Hi, I'd like a new unit for the rental fleet: a six-axis robot arm on a cart that a customer wheels up to a packing line and docks between two tray trolleys and a short conveyor. We supply all of it. It picks cans out of trays and stands them in carriers on the conveyor; five a minute is enough. Plan on 100 cells a year. Each one moves to a new site every few weeks and gets bumped, dragged and set up by people in a hurry.

The arm has to carry 7 kg, gripper included, with its centre up to 100 mm ahead of the tool flange and 50 mm off its axis. I need 640 mm from shoulder to wrist, 300 degrees a second on every joint, and at least 420 degrees of turn at the base. Our tools need an ISO 9409-1-31.5-4-M5 flange, and the arm's foot must take four M8 screws on a 205 mm square. The cans are 50 mm across, 110 long and 90 g, lying at 56 mm centres in pocket trays of 400 x 630. Those sit in 660 x 430 trays, two to a trolley. After a trolley swap the arm must carry on without re-teaching. The next machine takes the carriers at 750 mm.

Everything goes through an 800 x 2000 mm doorway. The cart can weigh 350 kg at most for the tail lift, and the whole set 650 kg. Docked, it gets 3.3 x 2.2 m of floor. Floors are dry indoor concrete, up to 3 mm out, and customers let us drill them. Power is 230 V, about 2 kW. If power fails the arm must not drop, and the fence's gate or a stop button outside it must cut the drives.

The designer's answer:

**What the load asks of each joint**

The worst case is 7 kg held straight out. Its centre is then 713 + 192 = 905 mm from the shoulder joint J2, where 713 is the reach to the wrist and 192 the distance on to the load's centre, 185 mm ahead and 50 off axis. That is 7 x 9.81 x 0.905 = 62 N m. The links add an estimated 65 N m. At the elbow, J3, the load takes 39 N m. At the wrist, J4 and J5 see 7 x 9.81 x 0.192 = 13 N m, and J6 sees 3.4 N m.

J1 lifts nothing, but it must start quickly. The load alone is 7 x 0.905² = 5.7 kg m². Reaching 360 degrees a second in 0.2 s takes about 180 N m, plus what the links need.

**Why the cart cannot stand alone**

The cart with its arm weighs about 290 kg. At J2's peak torque the arm can tip it with an estimated 1100 N m: the torque itself, and the sideways push at J2, 1.14 m above the floor. To resist that by weight alone, the feet must stand 1100 / (290 x 9.81) = 0.387 m either side of the centre of gravity. That is 773 mm between feet with no margin at all, in a doorway of 800.

So the cart stays 610 mm wide and is tied to the floor. An angle rail with holes for four M12 anchors lies behind cart and trolleys, and two M12 screws clamp the cart to it. With the centre of gravity midway between the feet, weight alone resists 290 x 9.81 x 0.235 = 669 N m; whether screws and anchors hold the rest has to be worked out. Its clamp holes are 20 mm, so the cart can stand 4 mm high or low.

**Where trolleys and conveyor go**

Two 1675 mm trolleys end to end would take 3350 mm, more than the floor allows. They stand on either side of the cart instead, with the conveyor across the rear.

One pin in an upright slot sets each trolley sideways within 0.15 mm either way, and the rail's face sets it square. A second pin would only add a spacing to hold within the 0.3 mm of play. Two 60 N magnets hold the trolley while its front feet are wound down.

The tray has 0.5 mm a side between its lips, and the pocket tray 0.5 mm in the tray. The sideways error adds up to 1.15 mm. The open claw has 2 mm to spare between two cans.

The conveyor stands on eight M12 levelling feet. On bare foot plates, a floor 3 mm out would put the carriers up to 3 mm off their 750 mm, or call for shims. The feet hold the plates 25 mm up, and the legs are 630 mm long. A steel angle ties the near foot plate to the dock rail, and its upright slots let the conveyor stand 4 mm high or low. Each plate also has two holes for M12 floor anchors.

**Six drives**

All joints use strain wave reducers with built-in cross roller bearings. J1, J2, J3 and J5 have 80:1. J4 has 50:1 behind a 2:1 belt, and J6 has 50:1. J4 is the slowest joint at 337 degrees a second, and the others reach 360 to 720. No motor then exceeds 6000 rpm.

Rated outputs from J1 to J6 are 143, 150, 76, 22, 19 and 6 N m. J1 and J2 peak at 395 N m. J2 therefore holds its 127 N m within its rating. The J2 and J3 reducers run in oil at these speeds, the others in grease.

A belt from a motor below J2 has no room: the shoulder is at most 69 mm high inside, and the motor is 80 mm square. J2 gets a frameless motor on the joint's own axis, inside the upper arm's hub. At J3 the opposite holds. Its motor is 118 mm long and the elbow only 100 mm wide inside, so it sits across the upper arm and drives by belt. That also leaves one side of J3 open for cables.

Ball bearings carry the far side of J2, J3 and J5. Their outer rings can slide, so only the cross roller bearing locates each joint along its axis.

**Stops for a joint that turns more than once**

J1 turns 480 degrees, so a fixed lug would stop it too early. A lug under the shoulder pushes a loose dog along a track until it meets a rubber pad. At peak torque the pad takes 395 / 0.087 = 4.5 kN. The load alone brings 113 J at full speed, or 25 mm at that force, so the 27 mm pad must be made longer. J2 and J3 land on urethane. The controller limits the wrist. Every joint's motor has a brake that holds without power; J2's gives 5 x 80 = 400 N m at the joint.

**Castings, covers and frame at 100 a year**

The links are hollow, with bosses on all sides. Die casting tools are hard to justify for 100 sets, and milling from solid would remove most of the block. I sand cast them round one core each, and machine only seats, faces and holes. The moving links are aluminium A356. The base is grey iron, since its weight does not load the drives. The shaped covers are printed in PA12, which needs no tool.

The cart is welded from S235 hollow sections between a 12 mm floor plate and a 12 mm deck. The floor plate takes the threads of feet and castors and keeps weight low. Two 8 mm dowels pin deck, riser and base together at a radius of 127 mm. At J1's peak each takes 395 / (2 x 0.127) = 1.6 kN, or 31 MPa in shear. On an uneven floor one castor may carry 164 kg; each is rated for 250.

**Bought units**

Reducers, motors, brakes, encoders, gripper, controller, touch panel, drum motor, castors and feet are bought. The 2 kVA controller slides into a bay under the deck. Its stop and guard circuits each have two channels.

**Cables that turn with the arm**

The harness passes through J1, crosses J2 and J3 along their axes, and is tied on both sides of each joint. Across J4 the wires lie loose on the axis for 238 mm, so 200 degrees of turn is 840 degrees a metre. The two air hoses would not bear that and take the turn in a 670 mm coil. Plugs under the elbow's hood let the forearm's harness be changed alone.

**Building and repairing it**

The cart is welded and coated first, then fitted with running gear, controller and panel. The arm goes up link by link from the base. The J2 and J6 drives are built on the bench and slid in whole. Harnesses follow, then covers and gripper.

The J1 motor lifts over a sill and leaves sideways once its cover and lid are off, with the shoulder in place. New J1 and J4 belts pass over the harness's loose plugs. On site, the rail is anchored, the cart levelled and bolted, and the conveyor levelled and tied to the rail before the arm may move.

**Check against the brief**

- Payload: met at J2, 127 of 150 N m. J3 to J6 have 37, 9, 6 and 2.6 N m left for their links' weight, still to be worked out; acceleration at full load is to be tested.
- Reach: met, 713 mm. Speed: met by gearing, 337 degrees a second at the slowest joint. Base turn: met, 480 degrees.
- Flange and foot pattern: met, four M5 on a 31.5 mm circle and four M8 on a 205 mm square.
- Five cans a minute: to be tested. From approach to release is planned at 6 s of the 12 available, which leaves 6 s for the return.
- No re-teaching: 1.15 of 2 mm is used, leaving 0.85 for squareness, the arm, and differences between one welded trolley and the next. That is thin, and to be tested with several trolleys and a dirty rail. One front foot 0.5 mm too high can lean the trays by 0.85 mm, so the feet need a set height.
- Carrier height: met. Feet, plate and leg make 25 + 10 + 630 = 665 mm, and 665 + 83 + 2 = 750 mm. The feet are set to keep it on an uneven floor.
- Doorway: met. The cart is the widest piece, at most 624 mm with its castors turned outward, and 1750 high with the arm folded.
- Mass: about 290 kg for the cart and 540 for the set without its fence, both estimates to be weighed. That leaves 110 of the 650 kg for the fence.
- Floor space: met without the fence, about 2.94 x 1.99 m. Whether the fence can stand in the 0.36 and 0.21 m left has to be worked out with it. The stretched arm and gripper reach 0.36 m past the conveyor, so the arm's travel must be limited too.
- Uneven floor: met for floors up to 3 mm out. The cart has 4 mm at its clamp holes, the trolleys 6 mm at their slots, and the conveyor 4 mm at the angle that ties it to the rail.
- Power: met, 9 A at 230 V.
- Holding without power: brakes provided, to be tested.
- Bumps and dragging: not shown. Transport brackets for the arm aren't in the model yet; they must be designed, and the cart tested with them.
- Gate and outside stop: missed so far. Two-channel circuits and a socket are provided, but the fence, its gate switch and the outside button are not in this design. They have to be worked out, fitted and tested.

Some weak spots stay open. Picking from all four trays is missed: the arm reaches only about 52 of their 140 pockets, so an operator must move pocket trays with the guard open. The farthest pocket lies about 1.39 m from J1, nearly twice this arm's reach, so I ask the buyer: is that handwork acceptable, or is a longer and heavier arm wanted? Whether the cart would stay under 350 kg with one must be checked first. Stretched out, it can hit the cart's upright, and only the controller prevents that; a hard stop or a safety-rated limit must be added. The hose coil bends to about 22 mm at the ends of J4, where 30 is advised, so it is a wearing part until a wider coil or a softer hose is found. Upper arm, elbow and wrist may hold small voids, so the first castings are X-rayed. An unanchored cart can tip if someone runs the arm. I can't accept that, and the guard against it is missed: a switch in the guard circuit must keep the drives off until both clamp screws are tight. How it tells a tight screw from a loose one, and how it also proves the rail's floor anchors, has to be worked out.

The model that follows doesn't have this switch yet. I release it only when the switch and the fence with its gate switch and outside button are in, every calculation, change and test left open above is done and passed, the drives are shown to stay off with a clamp screw loose or the rail unanchored, and the buyer has accepted the handwork at the trays.

design.py (build123d, millimetres) builds the pieces and their assembly, and ends with product, the parts list, where each made piece names the folder of its shop programs. Its other words: bodies: what moves as one, the first standing still; joins: how the copies of a body hold; joints: a tree, each at 0 in the pose drawn; stops: copies that meet at the end of a range; couples: gears, screws, belts and cables; followers: pushed along until they touch; order: each copy with the way it comes from, and how far; show: about six seconds of the product at work; yearly: how many are made in a year; spec: the ratings, loads, sizes and flows of such a product; drives: what moves each axis; tools: tool points with their payload; harnesses: wires and cables with their ends, holds and runs, cut to length; tolerances: datums, sizes and fits that matter, by piece. Part 1 of 7:

FILE: design.py
"""Cart type robot cell: a six-axis 7 kg arm on a cabinet cart, docked between two tray trolleys and a conveyor."""
from functools import cache
from math import acos, atan2, cos, degrees, hypot, radians, sin, sqrt, tan, tau
from typing import NamedTuple

from build123d import *


# ---------------------------------------------------------------- how sizes are stated

PITCH = {2: 0.4, 2.5: 0.45, 3: 0.5, 4: 0.7, 5: 0.8, 6: 1, 8: 1.25, 10: 1.5, 12: 1.75, 16: 2}
CLEARANCE = {2: 2.4, 2.5: 2.9, 3: 3.4, 4: 4.5, 5: 5.5, 6: 6.6, 8: 9, 10: 11}
CAP, BUTTON, SUNK, GRUB = "ISO4762", "ISO7380", "ISO10642", "ISO4026"
CAP_HEAD = {2: (3.8, 1.5), 2.5: (4.5, 2), 3: (5.5, 2.5), 4: (7, 3), 5: (8.5, 4), 6: (10, 5), 8: (13, 6), 10: (16, 8), 12: (18, 10)}  # across, key
BUTTON_HEAD = {3: (5.7, 2), 4: (7.6, 2.5), 5: (9.5, 3), 6: (10.5, 4)}
WASHERS = {"Washer M3": (3.2, 7, 0.5), "Washer M4": (4.3, 9, 0.8), "Washer M5": (5.3, 10, 1), "Wide washer M12": (13, 35, 5), "Toothed lock washer M4": (4.3, 8, 0.5), "Toothed lock washer M5": (5.3, 10, 0.6)}
WELD_BUSH = {4: (8, 8), 6: (10, 12)}  # across, long; a tube's wall is too thin for a thread
LEAD_IN = 0.5  # chamfer of seats and spigots
EDGE_BREAK = 0.3  # on the cut edges of plates and skins that a hand meets
SLIP = 0.04  # a spigot is this much under its seat
PIN_SLOT = (2, 0.04)  # a dowel that only clocks a piece stands in a slot so much longer and wider than itself
TIGHT = 0.006  # interference of a bearing's ring: k5 on a journal, M6 in a seat
FLOAT = 0.5  # behind a far bearing's outer ring, which slides in a G7 seat: the reducer's cross roller alone locates the joint
SLIDING = 0.02
SPRING_ROOM = 0.5  # behind a rotor's rear bearing; its 0.3 washer goes solid after 0.2
KEYS = {19: (6, 3.5, 2.8), 14: (5, 3, 2.3), 8: (3, 1.8, 1.4), 45: (4, 2.5, 1.8), 40: (3, 1.8, 1.4)}  # shaft: DIN 6885 key, depth in shaft and hub; servo shafts of 8 come with a key of 3, and hollow shafts with smaller ones
DRAFT = 1.2


def spot(way, level, u=0, v=0):
    """The point at that level along an axis; u and v are the other two coordinates in the order x, y, z."""
    return Vector({"X": (level, u, v), "Y": (u, level, v), "Z": (u, v, level)}[way[1]])


def sign(way):
    return 1 if way[0] == "+" else -1


def facing(way, level, at=(0, 0), turn=0):
    """A place whose z points that way, and whose x is turned from u toward v."""
    return Plane(spot(way, level, *at), spot(way, 0, *polar(1, turn)), spot(way, sign(way))).location


def polar(r, angle, about=(0, 0)):
    return about[0] + r * cos(radians(angle)), about[1] + r * sin(radians(angle))


def ring(circle, count, about=(0, 0)):
    """A bolt circle whose holes straddle the u axis."""
    return tuple(polar(circle / 2, (k + 0.5) * 360 / count, about) for k in range(count))


def corners(u, v, about=(0, 0), turn=0):
    return tuple(polar(j * v, turn + 90, polar(i * u, turn, about)) for i, j in ((1, 1), (-1, 1), (-1, -1), (1, -1)))


def bearing_to(a, b):
    return degrees(atan2(b[1] - a[1], b[0] - a[0]))


class Cut(NamedTuple):
    """A machined feature that opens toward way. kind: drill, sink, ream, tap, round, seat (size is the diameter), pocket (u, v, corner, and a turn if it leans), slot (length, width, turn) or arc (radius, width, from, to)."""
    kind: str
    way: str
    level: float
    spots: tuple
    size: object
    depth: float
    name: str = ""


class Bolts(NamedTuple):
    """A set of screws. Their heads look toward way; level is the tapped face, and grip what they clamp. All but the earth screws are set with thread locker."""
    way: str
    level: float
    spots: tuple
    size: float
    length: float
    grip: float
    head: str = CAP
    washer: str = ""

    def on(self, way, level):
        return self._replace(way=way, level=level)

    def tapped(self, name="", wall=0):
        """The tapped holes: blind, or through a wall."""
        return Cut("tap", self.way, self.level, self.spots, self.size, (wall or self.length - self.grip) + 2.5 * PITCH[self.size], name)

    def clear(self, name=""):
        return Cut("sink" if self.head == SUNK else "drill", self.way, self.top, self.spots, CLEARANCE[self.size], self.grip + 0.5, name)

    def bushed(self, wall):
        """Holes for the weld bushes."""
        return Cut("drill", self.way, self.level, self.spots, WELD_BUSH[self.size][0], wall + 1)

    def recess(self, depth, name=""):
        """Counterbores for the heads."""
        return Cut("round", self.way, self.top + sign(self.way) * depth, self.spots, CAP_HEAD[self.size][0] + 1, depth, name)

    @property
    def top(self):
        return self.level + sign(self.way) * self.grip

    @property
    def standard(self):
        return f"{self.head} M{self.size}x{self.length}"

    @property
    def places(self):
        return [facing(self.way, self.top, at) * Pos(Z=WASHERS[self.washer][2] if self.washer else 0) for at in self.spots]


class Reducer(NamedTuple):
    """A strain wave unit along z, output up, z = 0 under its flange. Each step is (diameter, z of its far face)."""
    name: str
    ratio: int
    grams: int
    flange: tuple
    body: tuple
    output: tuple
    back: tuple
    shaft: tuple  # z of 0: a bore for the motor's own shaft
    bore: float
    cup: float  # diameter of the flexspline


class Servo(NamedTuple):
    """A servo motor along z, shaft up, z = 0 at its mounting face."""
    name: str
    grams: int
    square: float
    lengths: tuple  # stator, brake, encoder
    pilot: float
    shaft: tuple  # diameter, length, level of the shoulder
    bolts: Bolts  # through the flange into the plate
    plate: float
    plug: str


class Frameless(NamedTuple):
    """A built-in motor along z, behind its reducer, z = 0 at the reducer's back."""
    name: str
    grams: int
    stator: tuple  # outside, bore, length over the end turns, length of the stack
    housing: tuple  # outside, length, rear wall
    flange: float
    shield: tuple  # outside, depth in the housing, depth in the reducer
    bearing: str
    shoulder: float  # the shaft under the magnets
    bore: float
    brake: tuple  # diameter, length, encoder's length
    bolts: Bolts
    brake_bolts: Bolts


class Pulley(NamedTuple):
    pitch: int
    teeth: int
    bore: float
    width: float
    grub: tuple  # set screw

    @property
    def radius(self):
        return self.pitch * self.teeth / tau - HTD[self.pitch][0]


class Castor(NamedTuple):
    name: str
    width: float  # of the wheel
    fork: float
    axle: float
    stem: int


class Buffer(NamedTuple):
    """A urethane buffer that stands on z = 0, stud down."""
    diameter: float
    height: float
    thread: int
    stud: float

    def tapped(self):
        return Bolts("+Z", 0, CENTRE, self.thread, self.stud, 0).tapped("buffer")


CENTRE = ((0, 0),)

# ---------------------------------------------------------------- the arm's axes

SHOULDER_HEIGHT, UPPER_ARM, ELBOW_OFFSET, FOREARM, FLANGE = 400, 340, 50, 370, 85
RANGE = {"J1": (-240, 240), "J2": (-115, 125), "J3": (0, 156), "J4": (-200, 200), "J5": (-120, 120), "J6": (-200, 200)}
POSE = {"J1": 108, "J2": 15, "J3": 101, "J4": 0, "J5": 64, "J6": 18}
ARM_AT = (-140, 525)  # J1 on the deck
J2_AT, J3_AT, J4_AT, J5_AT = (0, SHOULDER_HEIGHT), (0, UPPER_ARM), (0, ELBOW_OFFSET), (FOREARM, 0)

# ---------------------------------------------------------------- drives

J1_GEAR = Reducer("hollow strain wave reducer size 32, 80:1, with cross roller bearing and lip seals", 80, 4500, (142, 10), (115, 37), (100, 45), (110, -10), (45, -30), 36, 84)
J2_GEAR = Reducer("strain wave reducer size 32, 80:1, oil lubricated for 7000 rpm, with cross roller bearing and lip seal", 80, 3200, (138, 12), (113, 30), (80, 34), (113, -10), (14, 0), 0, 82)
J3_GEAR = Reducer("strain wave reducer size 25, 80:1, oil lubricated for 7500 rpm, with keyed input shaft, cross roller bearing and lip seals", 80, 1700, (107, 8), (86, 30), (64, 36), (82, -5), (14, -19), 0, 62)
J4_GEAR = Reducer("wide-bore strain wave reducer size 25, 50:1, with cross roller bearing and lip seals", 50, 1100, (93, 8), (78, 19), (68, 24), (76, -14), (40, -26), 32, 62)
J5_GEAR = Reducer("flat strain wave reducer size 17, 80:1, with keyed input shaft, cross roller bearing and lip seals", 80, 330, (70, 4), (54, 12), (42, 15), (52, -3), (8, -13), 0, 40)
J6_GEAR = Reducer("flat hollow strain wave reducer size 14, 50:1, with cross roller bearing and lip seal", 50, 520, (63, 6), (62, 21), (54, 24), (56, -3), (10, 0), 7, 36)
WAIST_MOTOR = Servo("AC servo motor 200 V 750 W 2.39 N m with 24 V brake and absolute encoder, short keyed shaft to order", 3800, 80, (80, 34, 21), 70, (19, 26, 10), Bolts("-Z", 0, ring(90, 4), 6, 14, 8), 6, "Mini-Fit 2x3")
ELBOW_MOTOR = Servo("AC servo motor 200 V 400 W 1.27 N m with 24 V brake and absolute encoder, short keyed shaft to order", 1800, 60, (68, 32, 18), 50, (14, 26, 13), Bolts("-Z", 0, ring(70, 4), 5, 10, 6), 4, "Micro-Fit 2x3")
SMALL_MOTOR = Servo("AC servo motor 200 V 100 W 0.32 N m with 24 V brake and absolute encoder, short keyed shaft to order", 650, 40, (46, 22, 14), 30, (8, 13, 4), Bolts("-Z", 0, ring(46, 4), 4, 8, 5), 3, "Micro-Fit 2x3")
J2_MOTOR = Frameless("frameless servo motor 85 x 26, 200 V 750 W 2.39 N m, class F impregnated, crimped leads", 1100, (85, 52, 36, 26), (93, 67, 13), 112, (88, 14, 2), "6003", 22, 0, (80, 18, 11),
                     Bolts("-Z", 0, ring(103, 4), 4, 12, 6), Bolts("-Z", -67, ring(68, 4), 4, 35, 29))
J6_MOTOR = Frameless("frameless servo motor 38 x 12, 200 V 50 W 0.16 N m, class F impregnated, crimped leads", 110, (38, 22, 20, 12), (42, 38, 8), 55, (39, 6, 1), "6800", 12.5, 7, (38, 10, 10),
                     Bolts("-Z", 0, ring(48.5, 4), 2.5, 8, 3), Bolts("-Z", -38, (polar(16, 30), polar(16, 210)), 2, 25, 20))
BEARINGS = {"6003": (17, 22.8, 35, 10), "6800": (10, 12.9, 19, 5), "6818": (90, 101, 115, 13), "6814": (70, 79, 90, 10), "6809": (45, 51, 58, 7)}  # bore, split, outside, width
SHAFT_SEALS, J6_NOSE_SEAL = {J2_MOTOR: (17, 30, 5), J6_MOTOR: (10, 14, 3)}, (8, 12, 3)
END_TURN_GAP, STACK_LEDGE = 2, 0.75  # air between the end turns and any metal; the step that locates the laminations
SHIELD_RING, FLANGE_RING = (84, 2, -7), (91, 1.5)  # ISO 3601 O-rings of J2's oil room: inside, cord; level of the groove in the shield
RING_GROOVE = (0.8, 1.5)  # deep and wide, in cords
# Oil ports, M5. J2's are in its output, which stands upright with the shoulder: fill and vent, level, drain. J3's are in its back: fill and vent, drain; it is filled by measure
J2_PORTS = Bolts("+Z", J2_GEAR.output[1], ((0, -34), (0, 14), (0, 34)), 5, 5, 0)
J3_PORTS = Bolts("-Z", J3_GEAR.back[1], (polar(35, 90), polar(35, -45)), 5, 5, 0)
CIRCLIP = (37, 1.5, 1.5)  # DIN 472 for a 35 bore: groove, thickness, land behind it
PLUGS = {"Mini-Fit 2x3": (13.8, 9.6, 9), "Micro-Fit 2x3": (9.9, 6.9, 6), "Micro-Fit 2x7": (21.9, 6.9, 6), "DF11 2x9": (20, 5, 4.5), "DF11 2x6": (14, 5, 4.5),
         "JST GH 6": (8.8, 4.2, 3), "JST GH 4": (6.2, 4.2, 3), "JST GH 2": (3.8, 4.2, 3), "RJ45": (13.5, 13, 13),
         "heavy-duty": (73, 43, 12), "D-sub 37": (69.9, 15, 6), "C13": (25, 17, 17), "pluggable 3.81 4": (16, 11, 6), "pluggable 3.81 5": (19.8, 11, 6), "pluggable 3.81 8": (31.2, 11, 6), "pluggable 5.08 2": (10.2, 15, 8)}
HTD = {5: (0.57, 3.3, 2.2, 1.7), 3: (0.38, 2.1, 1.3, 1.2)}  # pitch line over the tips, groove's width and depth, belt's back
PULLEY_RIM, SHAFT_FLAT = 1.5, 0.5
J1_DRIVER, J1_DRIVEN = Pulley(5, 40, 19, 16, (4, 4)), Pulley(5, 40, 45, 16, (3, 3))
J3_PULLEY = Pulley(5, 24, 14, 13, (4, 4))
SMALL_PULLEY, J4_DRIVEN = Pulley(3, 28, 8, 9, (2.5, 3)), Pulley(3, 56, 40, 9, (2.5, 3))
BELT_CENTRES = {"J1": 117.5, "J3": 180, "J4": 60, "J5": 120}
BELTS = {"J1": (12, 10.5), "J3": (10, 15), "J4": (6, 5), "J5": (6, 6)}  # width, and level over the motor's face; each has 0.5 or more to either rim
J1_MOTOR_AT, J3_MOTOR_AT = (0, -BELT_CENTRES["J1"]), polar(BELT_CENTRES["J3"], -101.5, J3_AT)
J4_MOTOR_AT, J5_MOTOR_AT = (0, ELBOW_OFFSET - BELT_CENTRES["J4"]), (FOREARM - BELT_CENTRES["J5"], 0)
J3_LEAN = bearing_to(J3_MOTOR_AT, J3_AT)
SLOT_TRAVEL = 3  # for belt tension
J3_WINDOW = (ELBOW_MOTOR.square + SLOT_TRAVEL + 5, ELBOW_MOTOR.square + 4, 5)
J1_SLOTS, J3_SLOTS, SMALL_SLOTS = (14, 46.5), (11, 37), (12, 27)  # along the belt, across it
# Trunnions: bearing, bore, length to the lip, lip
J2_TRUNNION, J3_TRUNNION, J5_TRUNNION = ("6818", 70, 23, 2), ("6814", 54, 17, 2), ("6809", 33, 11.5, 1.5)
# Guide tubes: outside, bore, length, length of the seat
J1_TUBE, J4_TUBE, J6_TUBE = (34, 30, 92, 12), (30, 27, 62, 7), (6, 5, 90)
TUBE_LIP, TUBE_BUSH = 1, (8, 4.5, 2)  # the flange's shoulder for the J6 tube; its rear bush: seat, length, boss on the encoder

# ---------------------------------------------------------------- hard stops and origins

# J1 turns more than once: a lug under the shoulder pushes a loose dog along a greased track in the base, up to a buffer; 4.5 kN on 400 mm2 at peak torque
TRACK, TRACK_LEVELS, DOG_SPAN, PAD_SPAN, OVERTRAVEL, LUG_SCREW = (87, 20), (188, 208), 28, 18, 1, 12  # radius and width; floor and top; degrees
DOG_TRAVEL = round(RANGE["J1"][1] + OVERTRAVEL - 180 + DOG_SPAN / 2 + degrees(CAP_HEAD[LUG_SCREW][0] / 2 / TRACK[0]))
# J2: the upper arm's front or back lands on a buffer in the saddle, 3.3 kN on 700 mm2.
# J3: the elbow's lug, which does not turn with J4, lands on a buffer behind the left cheek, 2.2 kN, or on a pad on its front edge, 4.5 kN on 450 mm2
LARGE_BUFFER, SMALL_BUFFER = Buffer(30, 25, 8, 10), Buffer(20, 15, 6, 8)
J2_BUFFERS = (((58.5, -42, 267), 25), ((-61.5, -42, 247), -27))  # seat and lean
CHEEK_BUFFER = ((-82, 72, 366), 0)
FOLD_PAD, FOLD_PAD_AT, FOLD_SEAT = (38, 15, 6), (39, 70.5), (74, -17)  # the milled seat's distance and direction from J3
FOLD_PLACE = Pos(Z=UPPER_ARM) * Rot(Y=90 - FOLD_SEAT[1]) * Pos(*FOLD_PAD_AT, FOLD_SEAT[0])
FOLD_SCREWS = Bolts("+Z", 0, ((-13, 0), (13, 0)), 3, 8, 2, BUTTON)
ELBOW_LUG, LUG_BACK = (42, 94, 78), (8, 96)  # rear face, front face and side; centre and radius of its back
LUG_CHORD = FOLD_SEAT[0] + FOLD_PAD[2], FOLD_SEAT[1] + RANGE["J3"][1] + OVERTRAVEL - 90
# Origins are set link to link: a key goes into two notches across the seam of J1 or J4, a pin through the right cheek of J2, J3 or J5, and J6 has its pin hole
ORIGIN_NOTCH, ORIGIN_PINS = (10, 6, 2), {"J2": (67, 90), "J3": (56, 180), "J5": (38, 90)}

# ---------------------------------------------------------------- base: origin on J1 in the mounting face, x ahead

FOOT, FOOT_CORNER, FOOT_STEP = 246, 20, (264, 3)  # the bolts' corner seats lie a step below the rest of the foot
DRUM, DRUM_FOOT, DRUM_INSIDE, SEAM = 106.5, 110.5, 99, 221
BASE_FLOOR, BASE_DECK, BASE_REAR = 8, (173, 183), -117
BULGE, BULGE_AT, BULGE_STEP, BULGE_TOP, BULGE_LID = (132, 124), -111, 100, 195, 10
BASE_BOLTS = Bolts("+Z", 0, corners(102.5, 102.5), 8, 30, 15)  # the arm's mounting face: 4 x 9 on a 205 square
J1_FLANGE = Bolts("+Z", BASE_DECK[1], ring(132, 12), 5, 20, 10)
J1_OUTPUT = Bolts("+Z", BASE_DECK[1] + J1_GEAR.output[1], ring(80, 8), 8, 25, 12)
J1_LUG = Bolts("-Z", SEAM + 1, ((0, -TRACK[0]),), LUG_SCREW, 20, 0)
J1_PLATE = Bolts("+Z", 146, corners(*J1_SLOTS, (0, J1_MOTOR_AT[1] - 6), 90), 5, 16, 6, washer="Washer M5")
LID_SCREWS = Bolts("+Z", BULGE_TOP, corners(57, 20, (0, -128)), 3, 12, 6)
BULGE_JOINT, BULGE_SILL = -157, 30  # the bulge's end is a cover: the J1 motor lifts over the sill and leaves sideways, under the shoulder
BULGE_SCREWS = Bolts("-Y", BULGE_JOINT, corners(51, 46, (0, 90)), 4, 16, 7)
BOX_SCREWS = Bolts("-X", BASE_REAR, corners(69, 72, (0, 104)) + ((69, 104), (-69, 104)), 4, 12, 4)
BOX_REAR, BOX_WIDTH, BOX_LEVELS = -203, 124, (26, 122, 180)  # underside, foot and head of the slope
SOCKET_PLATE, SOCKET_PLATE_AT = (116, 88, 2), (0, 73)
SOCKET_SCREWS = Bolts("-X", BOX_REAR, corners(52, 38, SOCKET_PLATE_AT), 3, 8, 2, BUTTON)
SOCKETS_AT, SOCKET, AIR_AT = ((26, 82), (-26, 82)), (35, 43, 38), ((14, 40), (-14, 40))  # circular connectors of shell size 24: barrel, flange, coupling thread
RECEPTACLE_SCREWS = Bolts("+Z", 0, corners(17.45, 17.45), 3, 6, 3, BUTTON)
PLUG_ELBOW = (38, 40)  # the cable leaves so far beside the plug's axis, and so far out
ENCODER_BOARD, ENCODER_BOARD_AT = (100, 44), (0, 134)
ENCODER_BOARD_SCREWS = Bolts("-X", BASE_REAR, corners(45, 17, ENCODER_BOARD_AT), 3, 10, 4.6)
BOARD, BOARD_SPACER = 1.6, 3
BOX_SLOPE = Vector(BOX_REAR, 0, BOX_LEVELS[1]), Vector(BASE_REAR - 24, 0, BOX_LEVELS[2])
BATTERY_LID, BATTERY_OPENING = (60, 108, 2), (50, 80)
BATTERY_LID_AT = Plane((BOX_SLOPE[0] + BOX_SLOPE[1]) / 2, BOX_SLOPE[1] - BOX_SLOPE[0], (BOX_SLOPE[1] - BOX_SLOPE[0]).cross(Vector(0, 1, 0))).location
BATTERY_SCREWS = Bolts("+Z", 0, ((0, 47), (0, -47)), 3, 8, BATTERY_LID[2], BUTTON)
PLATE_EARTH_AT = (0, 98)

# ---------------------------------------------------------------- shoulder: the base's origin, turned by J1

CHEEK = ((0, SHOULDER_HEIGHT, 101), (-22, 279, 44), (22, 279, 44))  # discs (x, z, radius) that the outline runs round
CHEEK_INSIDE, CHEEK_FLOOR, CHEEK_BOSS, CHEEK_RIM, CHEEK_COVER = 74, 83, 90, 112, 128
SADDLE = ((108, 260), (0, 305), (-108, 244))
SHOULDER_FLOOR = 236
CHEEK_SCREWS = Bolts("+Y", CHEEK_RIM, ((15, 479), (-15, 479), (-20, 307), (20, 307)), 4, 16, 10)
SADDLE_SCREWS = Bolts("+Z", SHOULDER_FLOOR + 8, ((90, 0), (-90, 0)), 4, 10, 3, BUTTON)  # a driver passes the upper arm's hub
LASHING_PAD = (72, 246, 300)  # face, from and to; takes the transport brackets
CLAMP_PAD, CLAMP_HOLES_Y = (105, 125, 26), (84, 100)  # on the left cheek, for a user's cable clamp: distance and direction from J2, width
J2_HUB = Bolts("+Y", CHEEK_BOSS - 2, ring(160, 8, J2_AT), 6, 35, 24)
HUB = (176, 144)

# ---------------------------------------------------------------- upper arm: origin on J2, z toward J3

ARM_BODY = ((0, 0, 84), (290, 165, -244), (10, 185, 35), (-10, 217, 11), (-72, 228, 14), (-40, 160, 48))
ARM_CHEEK = ((0, UPPER_ARM, 74), (-60, 345, 22), (-36, 164, 58))
ARM_SIDE, ARM_INSIDE, ARM_WALL = 70, 60, 7
FORK_INSIDE, FORK_FLOOR, FORK_RIM, FORK_COVER = 62, 72, 90, 104
J2_FLANGE = Bolts("+Y", ARM_SIDE, ring(125, 12), 6, 20, 12)
J2_OUTPUT = Bolts("+Y", ARM_SIDE + J2_GEAR.output[1], ring(55, 8, J2_AT), 8, 20, 8)
J2_SLEEVE = Bolts("-Y", 3 - ARM_SIDE, ring(80, 4), 4, 30, 25)
J3_FLANGE = Bolts("+Y", FORK_FLOOR, ring(96, 8, J3_AT), 5, 16, 8)
J3_PLATE = Bolts("+Y", FORK_FLOOR, corners(*J3_SLOTS, J3_MOTOR_AT, J3_LEAN), 4, 12, 4, washer="Washer M4")
ARM_SCREWS = Bolts("+Y", FORK_RIM, ((22, 398), (-8, 402), (-72, 259), (-74, 229), (17, 212), (27, 240)), 3, 16, 9)
ARM_HATCH, ARM_HATCH_AT, ARM_WINDOW = (112, 78, 3), (0, 66), (86, 68, 10)  # the way to the plugs and the tie inside
HATCH_SCREWS = Bolts("-X", -82, corners(49.5, 28, ARM_HATCH_AT), 3, 8, ARM_HATCH[2], SUNK)

# ---------------------------------------------------------------- elbow: origin on J3, x along J4

BARREL, ELBOW_SIDE, ELBOW_NOSE, ELBOW_CHIN = 72, 60, 95, -42
TUBE, TUBE_FLAT = 63, 51  # the round of elbow and forearm, and its flats
HOOD_FRONT, HOOD_CENTRE, HOOD_FOOT = 35, (-14, 10), -48
BULKHEAD = (66, 76)
J3_OUTPUT = Bolts("-Y", 44, ring(42, 8), 6, 16, 8)
J3_SLEEVE = Bolts("-Y", 3 - ELBOW_SIDE, ring(62, 4), 3, 25, 19)
J4_FLANGE = Bolts("+X", BULKHEAD[1], ring(85, 8, J4_AT), 3, 16, 8)
J4_PLATE = Bolts("-X", 50, corners(*SMALL_SLOTS, J4_MOTOR_AT, 90), 3, 8, 3, washer="Washer M3")
HOOD_SCREWS = Bolts("-X", HOOD_FRONT, ((43, 86), (-43, 86)), 4, 25, 18)
PLUG_BRACKET = (88, 30, 1.2, {"-Y": 14})  # carries the plug pairs at which the forearm's harness parts
PLUG_BRACKET_SCREWS = Bolts("+Z", 58, ((-37, 39), (-37, -39)), 3, 8, PLUG_BRACKET[2], BUTTON)
PLUG_PANEL = facing("+X", -46, (0, PLUG_BRACKET_SCREWS.level + PLUG_BRACKET[1] / 2))
ELBOW_PLUGS = {"elbow_power": ("Micro-Fit 2x7", (12.5, -3)), "elbow_hand": ("DF11 2x9", (-12.5, -3)), "elbow_encoders": ("DF11 2x6", (-8, 8))}

# ---------------------------------------------------------------- forearm: origin on J4 abreast of J3

FOREARM_ROOT, COVER_FROM, FORK_ROOT, TIP = 96, 172, 300, 61.5
TINE_INSIDE, TINE_OUTSIDE, KNUCKLE = 33, 42, 47
J4_OUTPUT = Bolts("+X", BULKHEAD[1] + J4_GEAR.output[1], ring(50, 8), 4, 12, 7)
J5_FLANGE = Bolts("+Y", 39, ring(62, 6, J5_AT), 3, 10, 4)
J5_PLATE = Bolts("+Y", TINE_OUTSIDE, corners(*SMALL_SLOTS, J5_MOTOR_AT), 3, 8, 3, washer="Washer M3")
SIDE_SCREWS = Bolts("+Y", TINE_OUTSIDE, corners(50, 34, (246, 0)), 3, 8, 3)
VALVE_LID, VALVE_LID_AT = (124, 66, 3), (236, 0)  # where the optional valve set would sit
VALVE_LID_SCREWS = Bolts("+Z", TUBE_FLAT - 3, corners(56.5, 22, VALVE_LID_AT), 3, 8, 3, SUNK)
AIR_OUTLETS, OUTLET_WALL = ((218, 0), (218, -19)), 7  # the user's two air lines end under the forearm
FORK_SCREWS = Bolts("+X", FORK_ROOT, ((0, 38), (0, -38)), 3, 8, 1.5, BUTTON)
HAND_BOARD, HAND_BOARD_AT = (48, 36), J5_MOTOR_AT
HAND_BOARD_SCREWS = Bolts("-Y", -TINE_OUTSIDE, corners(21, 15, HAND_BOARD_AT), 2.5, 10, 4.6)

# ---------------------------------------------------------------- wrist: origin on J5, x along J6

WRIST_SIDE, WRIST_INSIDE, WRIST_NOSE, WRIST_BACK = 32, 24, 50, -32
J5_OUTPUT = Bolts("-Y", 28, ring(26, 10), 3, 8, 4, BUTTON)  # class 10.9, 51 N m by friction; the low heads stand on a milled face, 1.4 off the J6 motor
J5_SLEEVE = Bolts("-Y", 2 - WRIST_SIDE, ring(39, 4), 2.5, 18, 13)
J6_FLANGE = Bolts("+X", WRIST_NOSE, corners(25.5, 25.5), 4, 12, 6)
CAP_SCREWS = Bolts("-X", WRIST_BACK, ((0, 27), (0, -27)), 3, 8, 2)

# ---------------------------------------------------------------- tool: origin in the flange's face, z out of it

FLANGE_DISC, FLANGE_THICK = 58, 11
J6_OUTPUT = Bolts("+Z", -FLANGE_THICK, ring(48, 6), 3, 8, 2)
TOOL_BOLTS = Bolts("+Z", 0, ring(31.5, 4), 5, 12, 4.5)  # ISO 9409-1-31.5-4-M5
TOOL_SPIGOT, TOOL_RECESS, TOOL_DEPTH, TOOL_PIN = 40, 20, 6, ((15.75, 0),)
TOOL_DOWEL = (5, 16)
ADAPTER = (58, 14)
GRIPPER, GRIPPER_EARS = (54, 42, 82), 6
GRIPPER_BOLTS = Bolts("+Z", ADAPTER[1], corners(9, 22), 4, 12, GRIPPER_EARS)
JAW, JAW_SLIDE, PINION, GRIPPER_WELL = (7.5, 18, 26), (36, 12), 8, (26, 16)
JAW_OPENS, JAW_SHUTS = 2.5, -3.5  # from where the fingers touch a can
FINGER, FINGER_GAP, FINGER_TIP, CLAW_REACH = (8, 14, 147), 22, 1.5, 5  # the open claw has 2 to spare on each side between two cans
ADAPTER_BORE = 14

# ---------------------------------------------------------------- cable ties and earth screws

TIE_PLATE = (20, 24, 2)  # the tie lies so far along and beside the screw; thickness
TIES = {  # link, way, level of the boss, screw, turn
    "base": ("base", "+Z", 30, (-35, 24), 180), "shoulder": ("shoulder", "-Y", -92, (24, 282), 90),
    "hub": ("upper arm", "+Y", -57, (-14, 48), 90), "cheek": ("upper arm", "-Y", -77, (4, 226), 90),
    "elbow": ("elbow", "+Z", 43, (-25, 24), 180), "forearm": ("forearm", "+Z", -16, (193, 23), 180),
    "tine": ("forearm", "-Y", -TINE_OUTSIDE, (286, -24), 0), "hood": ("elbow", "+Z", 63, (-20, -39), 0)}
TIE_SCREWS = {name: Bolts(way, level, (at,), 4, 8, TIE_PLATE[2], BUTTON) for name, (_, way, level, at, _) in TIES.items()}
LINK_EARTHS = {link: Bolts(way, level, (at,), 4, 8, 0, BUTTON, "Toothed lock washer M4") for link, way, level, at in (
    ("base", "-X", BASE_REAR, (20, 165)), ("shoulder", "-Y", -92, (-36, 268)), ("upper arm", "-Y", -77, (-52, 232)),
    ("elbow", "-X", HOOD_FRONT, (-22, 90)), ("forearm", "-Y", -TINE_OUTSIDE, (328, 22)), ("wrist", "-X", -24, (18.5, 16.5)))}

# ---------------------------------------------------------------- cart: origin on the floor under the middle of its front

CART, UNDERSIDE, DECK, UPRIGHT = (610, 960), 90, 720, 1750
POST, RAIL, FRONT_RAIL = (60, 60, 3), (40, 40, 3), (50, 50, 3)
PAN, DECK_PLATE, SKIN = 12, 12, 1.5
FRAME_FOOT, FRAME_HEAD = UNDERSIDE + PAN, DECK - DECK_PLATE
POST_X, LEG_X, LEG_Y = (CART[0] - POST[0]) / 2, (CART[0] - RAIL[0]) / 2 - SKIN, CART[1] - SKIN - RAIL[0] / 2
BETWEEN_POSTS, BETWEEN_LEGS, SIDE_RAIL = CART[0] - 2 * POST[0], 2 * LEG_X - RAIL[0], LEG_Y - RAIL[0] / 2 - POST[1]
SHELF, BAY_DEPTH = 403, 520
RISER = (260, 280, 24.5)  # ground on both sides from plate of 25
RISER_PINS, RISER_PIN = ((102.5, 75), (-102.5, -75)), (8, 40)  # as the base sees them: two dowels through deck, riser and base take J1's torque
RISER_PIN_DEPTH = 9  # in the base, which has a hole for the first dowel and a slot for the second
RISER_BOLTS = Bolts("+Z", 0, corners(60, 60), 10, 25, 14)
DECK_HOLE, DECK_HOLE_AT = (114, 48, 17), (ARM_AT[0], ARM_AT[1] + BOX_REAR - SOCKET_PLATE[2] - PLUG_ELBOW[1])
FEET_AT, CASTORS_AT = corners(235, 435, (0, 470)), corners(255, 325, (0, 480))
WHEEL, CASTOR_TRAIL, STEM_TOP = 70, 22, UNDERSIDE + 15
WHEEL_AXLE = WHEEL / 2  # the feet are wound down until they take the load, so a vehicle docks and stands at one height
CART_CASTOR = Castor("heavy-duty swivel castor 70 mm, M16 stem, 250 kg", 36, 5, 12, 16)  # on three wheels the 290 kg cart puts 164 kg on one
TROLLEY_CASTOR = Castor("swivel castor 70 mm, M12 stem, 100 kg", 24, 3, 10, 12)
FRONT_PANEL = (596, 312)
FRONT_SCREWS = Bolts("-Y", 0, corners(POST_X, 125, (0, UNDERSIDE + FRONT_PANEL[1] / 2)), 4, 8, SKIN, BUTTON, "Toothed lock washer M4")  # the washers bite through the coat and earth the panel
REAR_HATCH, REAR_OPENING, REAR_HATCH_AT = (596, 324), (500, 300), (0, 500)  # the way to the controller's plugs
REAR_SCREWS = Bolts("+Y", CART[1] - SKIN, corners(LEG_X, 125, REAR_HATCH_AT), 4, 10, 2 * SKIN, BUTTON, "Toothed lock washer M4")
BRACE, BRACE_RUN = 14, 210
HANDLE, HANDLE_OUT, HANDLE_HEIGHT, BRACKET = (30, 1.5), 52, 930, (36, 44)
HANDLE_SCREWS = Bolts("-Y", 0, corners(POST_X + 8, 12, (0, HANDLE_HEIGHT)), 6, 20, 10)
PANEL, PANEL_FRONT = (450, 305, 46), 5
PANEL_HEIGHT = UPRIGHT - POST[0] - PANEL[1] / 2
TOUCH, TOUCH_CUTOUT, SCREEN = (303, 214), (289, 200), (224, 164)  # 10.4 inch operator terminal
STOP_AT, LAMP_AT = (188, 112), (192, -98)
PANEL_POSTS = corners(165, 135)
PANEL_SCREWS = Bolts("+Z", PANEL[2], PANEL_POSTS, 4, 8, SKIN, BUTTON)
CONTROLLER, CONTROLLER_AT = (430, 425, 174), (15, 55)
CONTROLLER_SCREWS = Bolts("-Z", 0, corners(180, 160, (0, CONTROLLER[1] / 2)), 5, 12, 2)
GEAR_PLATE, GEAR_PLATE_Y = (400, 40, 220), 170
GEAR_PLATE_SCREWS = Bolts("+Z", FRAME_FOOT, ((-150, GEAR_PLATE_Y - 4), (150, GEAR_PLATE_Y - 4)), 6, 12, 2)
GEAR_FACE, DIN_HEIGHT = GEAR_PLATE_Y + GEAR_PLATE[1] / 2 - 2, FRAME_FOOT + 130
DIN_SCREWS = Bolts("-Y", GEAR_FACE, ((-90, DIN_HEIGHT), (90, DIN_HEIGHT)), 4, 8, 1, BUTTON)
EARTH_SCREW = Bolts("+Z", FRAME_FOOT, ((60, 100), (60, 75)), 5, 10, 0, washer="Toothed lock washer M5")
MAINS_AT, TIE_MOUNT = (120, 170), 5
CART_SOCKETS, CART_SOCKET = {"guard": (215, 280), "line": (165, 280)}, (20, 3, 14)  # to the fence and to the conveyor; thread, flange, depth

# ---------------------------------------------------------------- trolleys: origin on the floor under their middle

TROLLEY, TROLLEY_AT = (515, 1675, 690), (580, 130)
STILE, TOP_RAIL, SILL = (30, 100, 2), (30, 50, 3), (30, 30, 2)
TROLLEY_SIDE, TROLLEY_CLEAR, STILE_PITCH = (TROLLEY[0] - STILE[0]) / 2, TROLLEY[0] - 2 * STILE[0], (TROLLEY[1] - STILE[1]) / 2
STILE_HEIGHT = TROLLEY[2] - TOP_RAIL[1] - UNDERSIDE - SILL[1]
WHEEL_PLATE, TROLLEY_FEET, TROLLEY_CASTORS = (TROLLEY_CLEAR, 160, PAN), ((-205, -55), (205, -55)), ((-200, 45), (200, 45))
PARKING_FOOT = 6  # a docked trolley stands on its rear wheels and its front feet; the rear feet stay wound up so far, and serve when it stands alone
WHEEL_PLATE_Y = TROLLEY[1] / 2 - SILL[0] - WHEEL_PLATE[1] / 2
TRAY_RAIL, STACK_RAIL, RUNNER = (75, 25, 2), (60, 90, 2), 1640
TRAY_RAIL_X, STACK_RAIL_X, NOSE = 215, 185, 50
NOSE_GAP = 0.5  # all round the nose's spigot in the raw tube, filled with polyurethane adhesive
TRAY, TRAY_FLOOR, TRAY_Y, TRAY_PLAY = (430, 660, 50), 12, (-415, 415), 0.5
TRAY_LIP, TRAY_STOP, TRAY_STOP_X, STOP_MITRE = (30, 15, 2), (15, 30, 40), 198, 20
POCKETS, POCKET_PITCH, POCKET_TRAY, POCKET_FLOOR = (7, 5), (56, 124), (400, 630, 24), 11
POCKET_SILL, POCKET_NEST = 3, 5  # sills keep a can from sliding along; a full tray's underside nests on the cans below
CAN, CAN_NECK = (50, 110), (16, 12)

# ---------------------------------------------------------------- conveyor

CONVEYOR_X, CONVEYOR_Y, CONVEYOR_UNDER, CONVEYOR = (-1100, 1835), 1100, 665, (100, 83, 105)  # width, bed, guides
GUIDE, GUIDE_STRIP = 5, (5, 18)  # the knobs hold a strip that narrows the lane to 85 for this size of carrier
END_PLATE, ROLLER, ROLLER_STUB, FLAT_BELT = 70, (50, 88, 16), (12, 10, 68), (86, 2)  # roller's diameter, length and axle; its stub's thread, flats and end
ROLLER_CROWN, TAKE_UP = (0.8, 26), 9  # each end of a roller tapers by so much over so long, and centres the belt; two screws jack the drum out by 0.3% of the centres
TAKE_UP_BLOCK, TAKE_UP_AT = (25, 20, 15), (21, 62.5)  # the block's middle inward of the end plate's, and the screw beside the lane's middle
CONVEYOR_LEG, LEGS_X, LEG_FOOT = (80, 54), (-56, 1700), (220, 160, 10)
LEG_LIFT, LEVELLER, LEVELLERS_AT = 25, (40, 12, 47), corners(88, 58)  # the foot plates' height on a level floor; the levelling feet's pad, thread and top
LEG_SLOTS, LEG_SLOT = (-20, 20), ((4, 0), (4, 4.5), (7, 4.5), (7, 10))  # half width and depth of each corner
CARRIER, CARRIER_FLOOR, CARRIER_MOUTH = (84, 84, 35), 15, 4
CARRIER_FILLET = 1.5  # inside corners, half the wall
FULL_CARRIERS, EMPTY_CARRIERS = tuple(-1005 + 91 * k for k in range(9)), (-134, -49, 1286, 1695)  # the belt slips under the first empty one, which waits at the gate
GUIDE_KNOBS, KNOB_LEVEL = tuple(-857 + 305 * k for k in range(8)), 96
KNOB_HOLE = 7  # ISO 273 coarse for M6, as the row is over 2 m long
GATE, GATE_PIN, GATE_STROKE = (40, 96, 60), (10, 30), 26
GATE_AT = (EMPTY_CARRIERS[0] - (CARRIER[0] + GATE_PIN[0]) / 2, 112)
GATE_SCREWS = Bolts("+Y", CONVEYOR[0] / 2, corners(26, 13, (GATE_AT[0], CONVEYOR[1])), 4, 10, 6, BUTTON)

# ---------------------------------------------------------------- dock: a rail on the floor that locates and ties cart, trolleys and conveyor; origin under the middle of its face

DOCK_RAIL, DOCK_LENGTH, DOCK_Y, DOCK_LEVEL = (65, 80, 10), 1520, 955, 50
DOCKS = (0, -TROLLEY_AT[0], TROLLEY_AT[0])
# One pin in an upright slot sets each vehicle sideways, the rail's face sets it square, and the floor its height, with so much float each way
DOCK_PLATE, DOCK_PIN, DOCK_THREAD, DOCK_FLOAT, DOCK_CLAMPS = (340, 70, 12), 20, 12, 6, (-150, 150)
# The cart is bolted to the rail through wide holes once it is level. A trolley is pushed home by its handle, and two magnets keep it there while its front feet are wound down
DOCK_HOLE, DOCK_MAGNET, DOCK_MAGNETS = 20, 9.8, (-115, 115)
DOCK_BOLTS = Bolts("+Y", 0, tuple((x, DOCK_LEVEL) for x in DOCK_CLAMPS), DOCK_THREAD, 30, DOCK_RAIL[2], washer="Wide washer M12")
ANCHORS = tuple((x, 40) for x in (-580, -290, 290, 580))  # for the site's M12 floor anchors
STRAP, STRAP_FLOAT = (120, 40, 5), 4  # an angle: length, legs, wall; its upright slots let the conveyor stand so much high or low
STRAP_SCREWS = Bolts("+Z", DOCK_RAIL[2], tuple((LEGS_X[0] + x, 41) for x in (-40, 40)), 8, 14, STRAP[2])
STRAP_FOOT_SCREWS = Bolts("-Y", DOCK_RAIL[0], tuple((LEGS_X[0] + x, LEG_LIFT + LEG_FOOT[2] / 2) for x in (-50, 50)), 5, 16, STRAP[2], washer="Washer M5")


# ---------------------------------------------------------------- features

def polygon(*points):
    """A flat face; a third number chamfers that corner."""
    out = []
    for k, point in enumerate(points):
        here = Vector(*point[:2])
        near = (Vector(*points[k - 1][:2]), Vector(*points[(k + 1) % len(points)][:2]))
        out += [here + (other - here).normalized() * point[2] for other in near] if len(point) > 2 else [here]
    if sum(a.X * b.Y - a.Y * b.X for a, b in zip(out, out[1:] + out[:1])) < 0:
        out.reverse()
    return Face(Wire.make_polygon(out))


def disc(diameter, at=(0, 0)):
    return Pos(*at) * Face(Wire.make_circle(diameter / 2))


def oblong(u, v, corner=0, at=(0, 0), turn=0):
    face = Face.make_rect(u, v)
    return Pos(*at) * Rot(Z=turn) * (face.fillet_2d(corner, face.vertices()) if corner else face)


def hexagon(flats):
    return polygon(*(polar(flats / sqrt(3), 60 * k) for k in range(6)))


def flatted(diameter):
    """A shaft's section with its flat toward +x."""
    r = diameter / 2
    half = sqrt(r ** 2 - (r - SHAFT_FLAT) ** 2)
    ends = (r - SHAFT_FLAT, half), (r - SHAFT_FLAT, -half)
    return Face(Wire([Edge.make_three_point_arc(ends[0], (-r, 0), ends[1]), Edge.make_line(ends[1], ends[0])]))


def outline(discs, inset=0):
    """The face inside a band laid anticlockwise round discs (u, v, radius); a negative radius is a hollow."""
    discs = [((u, v), r - inset) for u, v, r in discs]
    pairs = list(zip(discs, discs[1:] + discs[:1]))
    normals = [bearing_to(a, b) - degrees(acos((ra - rb) / hypot(b[0] - a[0], b[1] - a[1]))) for (a, ra), (b, rb) in pairs]
    edges = []
    for k, ((a, ra), (b, rb)) in enumerate(pairs):
        sweep_by = (normals[k] - normals[k - 1]) % 360 - 360 * (ra < 0)
        edges.append(Edge.make_three_point_arc(*(polar(ra, normals[k - 1] + sweep_by * f, a) for f in (0, 0.5, 1))))
        edges.append(Edge.make_line(polar(ra, normals[k], a), polar(rb, normals[k], b)))
    return Face(Wire(edges))


def prism(sketch, axis, start, end, taper=0, edge=0):
    """The sketch (u, v) drawn along an axis from start to end, narrowing by taper, with its far edge rounded."""
    plane = {"X": Plane.YZ.offset(start), "Y": Plane.XZ.offset(-start), "Z": Plane.XY.offset(start)}[axis]
    face, way = plane * sketch, spot("+" + axis, end - start)
    if face.normal_at().dot(way) < 0:
        face = face.mirror(plane)
        face = face if face.normal_at().dot(way) > 0 else -face
    solid = Solid.extrude_taper(face, way, taper) if taper else Solid.extrude(face, way)
    return solid.fillet(edge, solid.faces().sort_by(Axis((0, 0, 0), way))[-1].edges()) if edge else solid


def pad(sketch, axis, start, end, taper=0, edge=0):
    add(prism(sketch, axis, start, end, taper, edge))


def pocket(sketch, axis, start, end, taper=0, edge=0):
    add(prism(sketch, axis, start, end, taper, edge), mode=Mode.SUBTRACT)


def trim(sketch, axis, start, end):
    add(prism(sketch, axis, start, end), mode=Mode.INTERSECT)


def posts(spots, diameter, axis, start, end, mode=Mode.ADD):
    add([prism(disc(diameter, at), axis, start, end) for at in spots], mode=mode)


def turned(*profile, mode=Mode.ADD):
    """A profile of (diameter, z) or (diameter, z, chamfer), revolved about z."""
    add(Solid.revolve(Plane.XZ * polygon(*((p[0] / 2, *p[1:]) for p in profile)), 360, Axis.Z), mode=mode)


def sleeve(bore, outside, start, end, mode=Mode.ADD):
    turned((bore, start), (outside, start), (outside, end), (bore, end), mode=mode)


def tap_drill(thread):
    return {8: 6.8, 12: 10.2}.get(thread, round(thread - PITCH[thread], 2))


def cutter(cut):
    """What one hole of a cut takes away, mouth at z = 0."""
    d, deep = cut.size, cut.depth
    if cut.kind == "tap":
        core = tap_drill(d)
        steps = [(d, 0), (d, -deep), (core, -deep), (core, -deep - 2 * PITCH[d]), (0, -deep - 2 * PITCH[d] - 0.18 * core)]
    elif cut.kind == "sink":
        head = 2.24 * next(size for size, hole in CLEARANCE.items() if hole == d)
        steps = [(head, 0), (d, (d - head) / 2), (d, -deep), (0, -deep)]
    elif cut.kind == "seat":
        steps = [(d + 2 * LEAD_IN, 0), (d, -LEAD_IN), (d, -deep), (0, -deep)]
    else:
        steps = [(d, 0), (d, -deep), (0, -deep)]
    return Solid.revolve(Plane.XZ * polygon((0, 0), *((across / 2, z) for across, z in steps)), 360, Axis.Z)


def machine(*cuts):
    """Takes the cuts out of the part in hand."""
    for cut in cuts:
        floor = cut.level - sign(cut.way) * cut.depth
        if cut.kind == "pocket":
            add([prism(oblong(*cut.size[:3], at, *cut.size[3:]), cut.way[1], cut.level, floor) for at in cut.spots], mode=Mode.SUBTRACT)
        elif cut.kind == "slot":
            with BuildSketch(mode=Mode.PRIVATE) as slot:
                SlotOverall(*cut.size[:2], rotation=cut.size[2])
            add([prism(Pos(*at) * slot.sketch.face(), cut.way[1], cut.level, floor) for at in cut.spots], mode=Mode.SUBTRACT)
        elif cut.kind == "arc":
            radius, width, start, end = cut.size
            with BuildSketch() as slot:
                SlotArc(Edge.make_three_point_arc(*(polar(radius, a) for a in (start, (start + end) / 2, end))), width)
            pocket(slot.sketch.face(), cut.way[1], cut.level, floor)
        else:
            tool = cutter(cut)
            add([facing(cut.way, cut.level, at, 10) * tool for at in cut.spots], mode=Mode.SUBTRACT)


def pin_slot(way, level, at, pin, depth):
    """Its length points at the piece's axis, so the dowel bears on the flanks only."""
    return Cut("slot", way, level, (at,), (pin + PIN_SLOT[0], pin + PIN_SLOT[1], bearing_to((0, 0), at)), depth, "dowel slot")


def break_edges(plate):
    """Chamfers the outline of a flat piece on both sides."""
    sides = plate.faces().filter_by(Plane.XY).sort_by(Axis.Z)
    chamfer(sides[0].outer_wire().edges() + sides[-1].outer_wire().edges(), EDGE_BREAK)


def folded(u, v, thick, flanges):
    """A sheet of u x v outside on z = 0, with flanges {way: height} folded up at an inner radius of one thickness."""
    half, bend = {"X": u / 2, "Y": v / 2}, 2 * thick
    flat = {way: sign(way) * (half[way[1]] - bend * (way in flanges)) for way in ("-X", "+X", "-Y", "+Y")}
    pad(polygon((flat["-X"], flat["-Y"]), (flat["+X"], flat["-Y"]), (flat["+X"], flat["+Y"]), (flat["-X"], flat["+Y"])), "Z", 0, thick)
    for way, height in flanges.items():
        at, s, along = flat[way], sign(way), "Y" if way[1] == "X" else "X"
        with BuildSketch() as section:
            with BuildLine():
                RadiusArc((at, 0), (at + s * bend, bend), -s * bend)
                Polyline((at + s * bend, bend), (at + s * bend, height), (at + s * thick, height), (at + s * thick, bend))
                RadiusArc((at + s * thick, bend), (at, thick), s * thick)
                Line((at, thick), (at, 0))
            make_face()
        pad(section.sketch.face(), along, flat["-" + along], flat["+" + along])


def socket(plug, place):
    """The mouth of a keyed socket; z points out of it, x along its row."""
    u, v, deep = PLUGS[plug]
    add(place * prism(oblong(u + 0.4, v + 0.4), "Z", 0, -deep - 0.2), mode=Mode.SUBTRACT)
    if min(u, v) > 12:
        add(place * prism(oblong(u - 8, v - 10), "Z", -2, -deep - 0.2))  # contact block


def sector(inner, outer, start, end):
    angles = start, (start + end) / 2, end
    inside, outside = ([polar(r, angle) for angle in angles] for r in (inner, outer))
    return Face(Wire([Edge.make_three_point_arc(*outside), Edge.make_line(outside[2], inside[2]), Edge.make_three_point_arc(*inside[::-1]), Edge.make_line(inside[0], outside[0])]))


def leaning(at, lean):
    return Pos(*at) * Rot(Y=lean)


def buffer_hole(buffer, seat):
    add(leaning(*seat) * Rot(Z=10) * cutter(buffer.tapped()), mode=Mode.SUBTRACT)


def make_buffer(buffer):
    with BuildPart() as part:
        turned((0, -buffer.stud), (buffer.thread, -buffer.stud, LEAD_IN), (buffer.thread, 0), (buffer.diameter, 0), (buffer.diameter, buffer.height, LEAD_IN), (0, buffer.height))
    return part.part


# ---------------------------------------------------------------- base

BULGE_ROOM, BULGE_END = oblong(107, 98, 10, (0, -124)), oblong(160, 40, 0, (0, BULGE_JOINT - 20))
TRACK_END = DOG_TRAVEL + DOG_SPAN / 2 + PAD_SPAN

BASE_CUTS = [
    Cut("pocket", "-Z", 0, ((FOOT / 2 + 11, 0),), (24, 80, 8), BASE_BOLTS.grip + 1, "datum edge"),  # takes off the gate
    Cut("pocket", "-Z", 0, ((0, 124), (0, -124), ), (130, 30, 10), 3, "relief between the feet"),
    Cut("pocket", "-Z", 0, ((124, 0), (-124, 0)), (30, 130, 10), 3, "relief between the feet"),
    Cut("ream", "-Z", 0, RISER_PINS[:1], RISER_PIN[0], RISER_PIN_DEPTH, "dowel hole"), pin_slot("-Z", 0, RISER_PINS[1], RISER_PIN[0], RISER_PIN_DEPTH),
    Cut("pocket", "+Z", SEAM, ((-DRUM - 2, 0),), ORIGIN_NOTCH, 5, "origin notch"),
    Cut("arc", "+Z", TRACK_LEVELS[1], CENTRE, (*TRACK, 90 - TRACK_END, 90 + TRACK_END), TRACK_LEVELS[1] - TRACK_LEVELS[0], "track of the stop dog"),
    Cut("round", "+Z", BASE_DECK[1] + 2, CENTRE, 144, 2, "reducer face"),
    Cut("seat", "+Z", BASE_DECK[1], CENTRE, J1_GEAR.back[0], 11, "reducer seat"),
    Cut("pocket", "+Z", J1_PLATE.level + 2, ((0, -124),), (106, 97, 10), 2, "motor ledges"),
    J1_FLANGE.tapped("reducer bolts", 10), J1_PLATE.tapped("motor plate"), LID_SCREWS.tapped("motor lid"),
    BULGE_SCREWS.tapped("motor cover"), BOX_SCREWS.tapped("connector box"), ENCODER_BOARD_SCREWS.tapped("encoder board"), LINK_EARTHS["base"].tapped("earth screw", 9),
    Cut("drill", "+Z", BASE_BOLTS.top, BASE_BOLTS.spots, 9, BASE_BOLTS.grip + 2, "mounting holes"), TIE_SCREWS["base"].tapped("tie plate")]


def bulge(stock=0):
    with BuildPart() as form:
        pad(oblong(*BULGE, 16, (0, BULGE_AT)), "Z", -stock, BULGE_TOP, DRAFT)
        pad(oblong(BULGE[0] + 4, BULGE[1] + 4, 18, (0, BULGE_AT)), "Z", -stock, BULGE_STEP, DRAFT)
    return form.part


def base_form(stock=0):
    with BuildPart() as form:
        pad(oblong(FOOT, FOOT, FOOT_CORNER), "Z", -stock, BASE_BOLTS.grip, DRAFT, 2)
        with BuildPart():
            pad(disc(FOOT_STEP[0]), "Z", 10, BASE_BOLTS.grip + FOOT_STEP[1], DRAFT)
            add(prism(oblong(FOOT - 4, FOOT - 4), "Z", 10, BASE_BOLTS.grip + FOOT_STEP[1], DRAFT), mode=Mode.INTERSECT)
        turned((0, 10), (240, 10), (239, 22, 2), (227, 22), (226, 31, 2), (2 * DRUM_FOOT, 31), (2 * DRUM, SEAM + stock), (0, SEAM + stock))
        add(bulge(stock))
        pocket(BULGE_END, "Z", BULGE_SILL, SEAM)
        pad(oblong(80, 160, 6, (-82.5, 0)), "Z", 10, BOX_LEVELS[2] + 6, DRAFT)
        pocket(oblong(170, 180, 0, (0, 112)), "X", BASE_REAR, -140)
    return form.part


def base_room():
    with BuildPart() as room:
        inside, (under, over) = 2 * DRUM_INSIDE, BASE_DECK
        turned((0, BASE_FLOOR), (inside + 7, BASE_FLOOR, 4), (inside + 2, under, 4), (105, under), (105, over + 2), (inside, over + 2, 4), (inside, SEAM + 30), (0, SEAM + 30))
        pad(oblong(84, 87.5, 5, (0, -118.75)), "Z", J1_PLATE.level + 2, BASE_FLOOR, edge=3)
        pad(BULGE_ROOM, "Z", J1_PLATE.level + 2, SEAM + 30)
        pad(polygon((-59, BASE_FLOOR), (59, BASE_FLOOR), (56, 112), (41, 124), (-41, 124), (-56, 112)), "Y", -70, -163, edge=3)
        pad(oblong(100, 76, 12, (0, 68)), "X", -60, BASE_REAR - 10)  # cable window
        pad(oblong(60, 120, 8, (-78, 0)), "Z", under, BASE_FLOOR, edge=3)
        pad(oblong(50, 137, 6, (-78, 0)), "Z", under, BASE_BOLTS.grip, edge=3)
        with BuildPart(mode=Mode.SUBTRACT):
            pad(sector(TRACK[0] - 14, DRUM, 70 - TRACK_END, 110 + TRACK_END), "Z", over, TRACK_LEVELS[1])
            pocket(sector(TRACK[0] - 7, TRACK[0] + 7, 90 - TRACK_END, 90 + TRACK_END), "Z", TRACK_LEVELS[0] + 3, TRACK_LEVELS[1])
        for x, z in BULGE_SCREWS.spots[2:]:
            pocket(oblong(24, 14, 6, (1.1 * x, z)), "Y", BULGE_JOINT - 10, BULGE_JOINT + 17)
        posts(TIE_SCREWS["base"].spots, 14, "Z", 0, TIE_SCREWS["base"].level, Mode.SUBTRACT)
    return room.part


def make_base():
    with BuildPart() as base:
        add(base_form())
        add(base_room(), mode=Mode.SUBTRACT)
        machine(*BASE_CUTS)
    return base.part


def dog_outline():
    face = sector(TRACK[0] - TRACK[1] / 2 + 0.1, TRACK[0] + TRACK[1] / 2 - 0.1, -DOG_SPAN / 2, DOG_SPAN / 2)
    return face.fillet_2d(1, face.vertices())


def make_stop_dog():
    """The shoulder's underside keeps it in its track."""
    with BuildPart() as dog:
        pad(dog_outline(), "Z", 0, J1_LUG.level - TRACK_LEVELS[0] - 0.3)
    return dog.part


def make_stop_pad():
    """Fills an end of the track."""
    radius, half = TRACK[0], TRACK[1] / 2 - 0.05
    with BuildPart() as rubber:
        with BuildSketch():
            with BuildLine():
                RadiusArc(polar(radius + half, -PAD_SPAN), (radius + half, 0), -radius - half)
                ThreePointArc((radius + half, 0), (radius, half), (radius - half, 0))
                RadiusArc((radius - half, 0), polar(radius - half, -PAD_SPAN), radius - half)
                Line(polar(radius - half, -PAD_SPAN), polar(radius + half, -PAD_SPAN))
            make_face()
        extrude(amount=TRACK_LEVELS[1] - TRACK_LEVELS[0])
    return rubber.part


def make_motor_lid():
    """Closes the bulge over the J1 motor; its lip fills the notch in the drum."""
    with BuildPart() as lid:
        pad(oblong(BULGE[0] - 8, BULGE[1] - 8, 12, (0, BULGE_AT)), "Z", BULGE_TOP, BULGE_TOP + BULGE_LID, edge=3)
        sleeve(0, 2 * DRUM + 2, BULGE_TOP, SEAM, Mode.SUBTRACT)
        pocket(oblong(100, 44, 8, (0, -137)), "Z", BULGE_TOP, BULGE_TOP + BULGE_LID - 3)
        with BuildPart():
            turned((2 * DRUM - 8, BULGE_TOP), (2 * DRUM + 4, BULGE_TOP), (2 * DRUM + 4, BULGE_TOP + BULGE_LID), (2 * DRUM, BULGE_TOP + BULGE_LID), (2 * DRUM, SEAM), (2 * DRUM - 8, SEAM))
            trim(oblong(106, 86, 0, (0, -118)), "Z", BULGE_TOP, SEAM)
        machine(LID_SCREWS.clear(), LID_SCREWS.recess(5))
    return lid.part
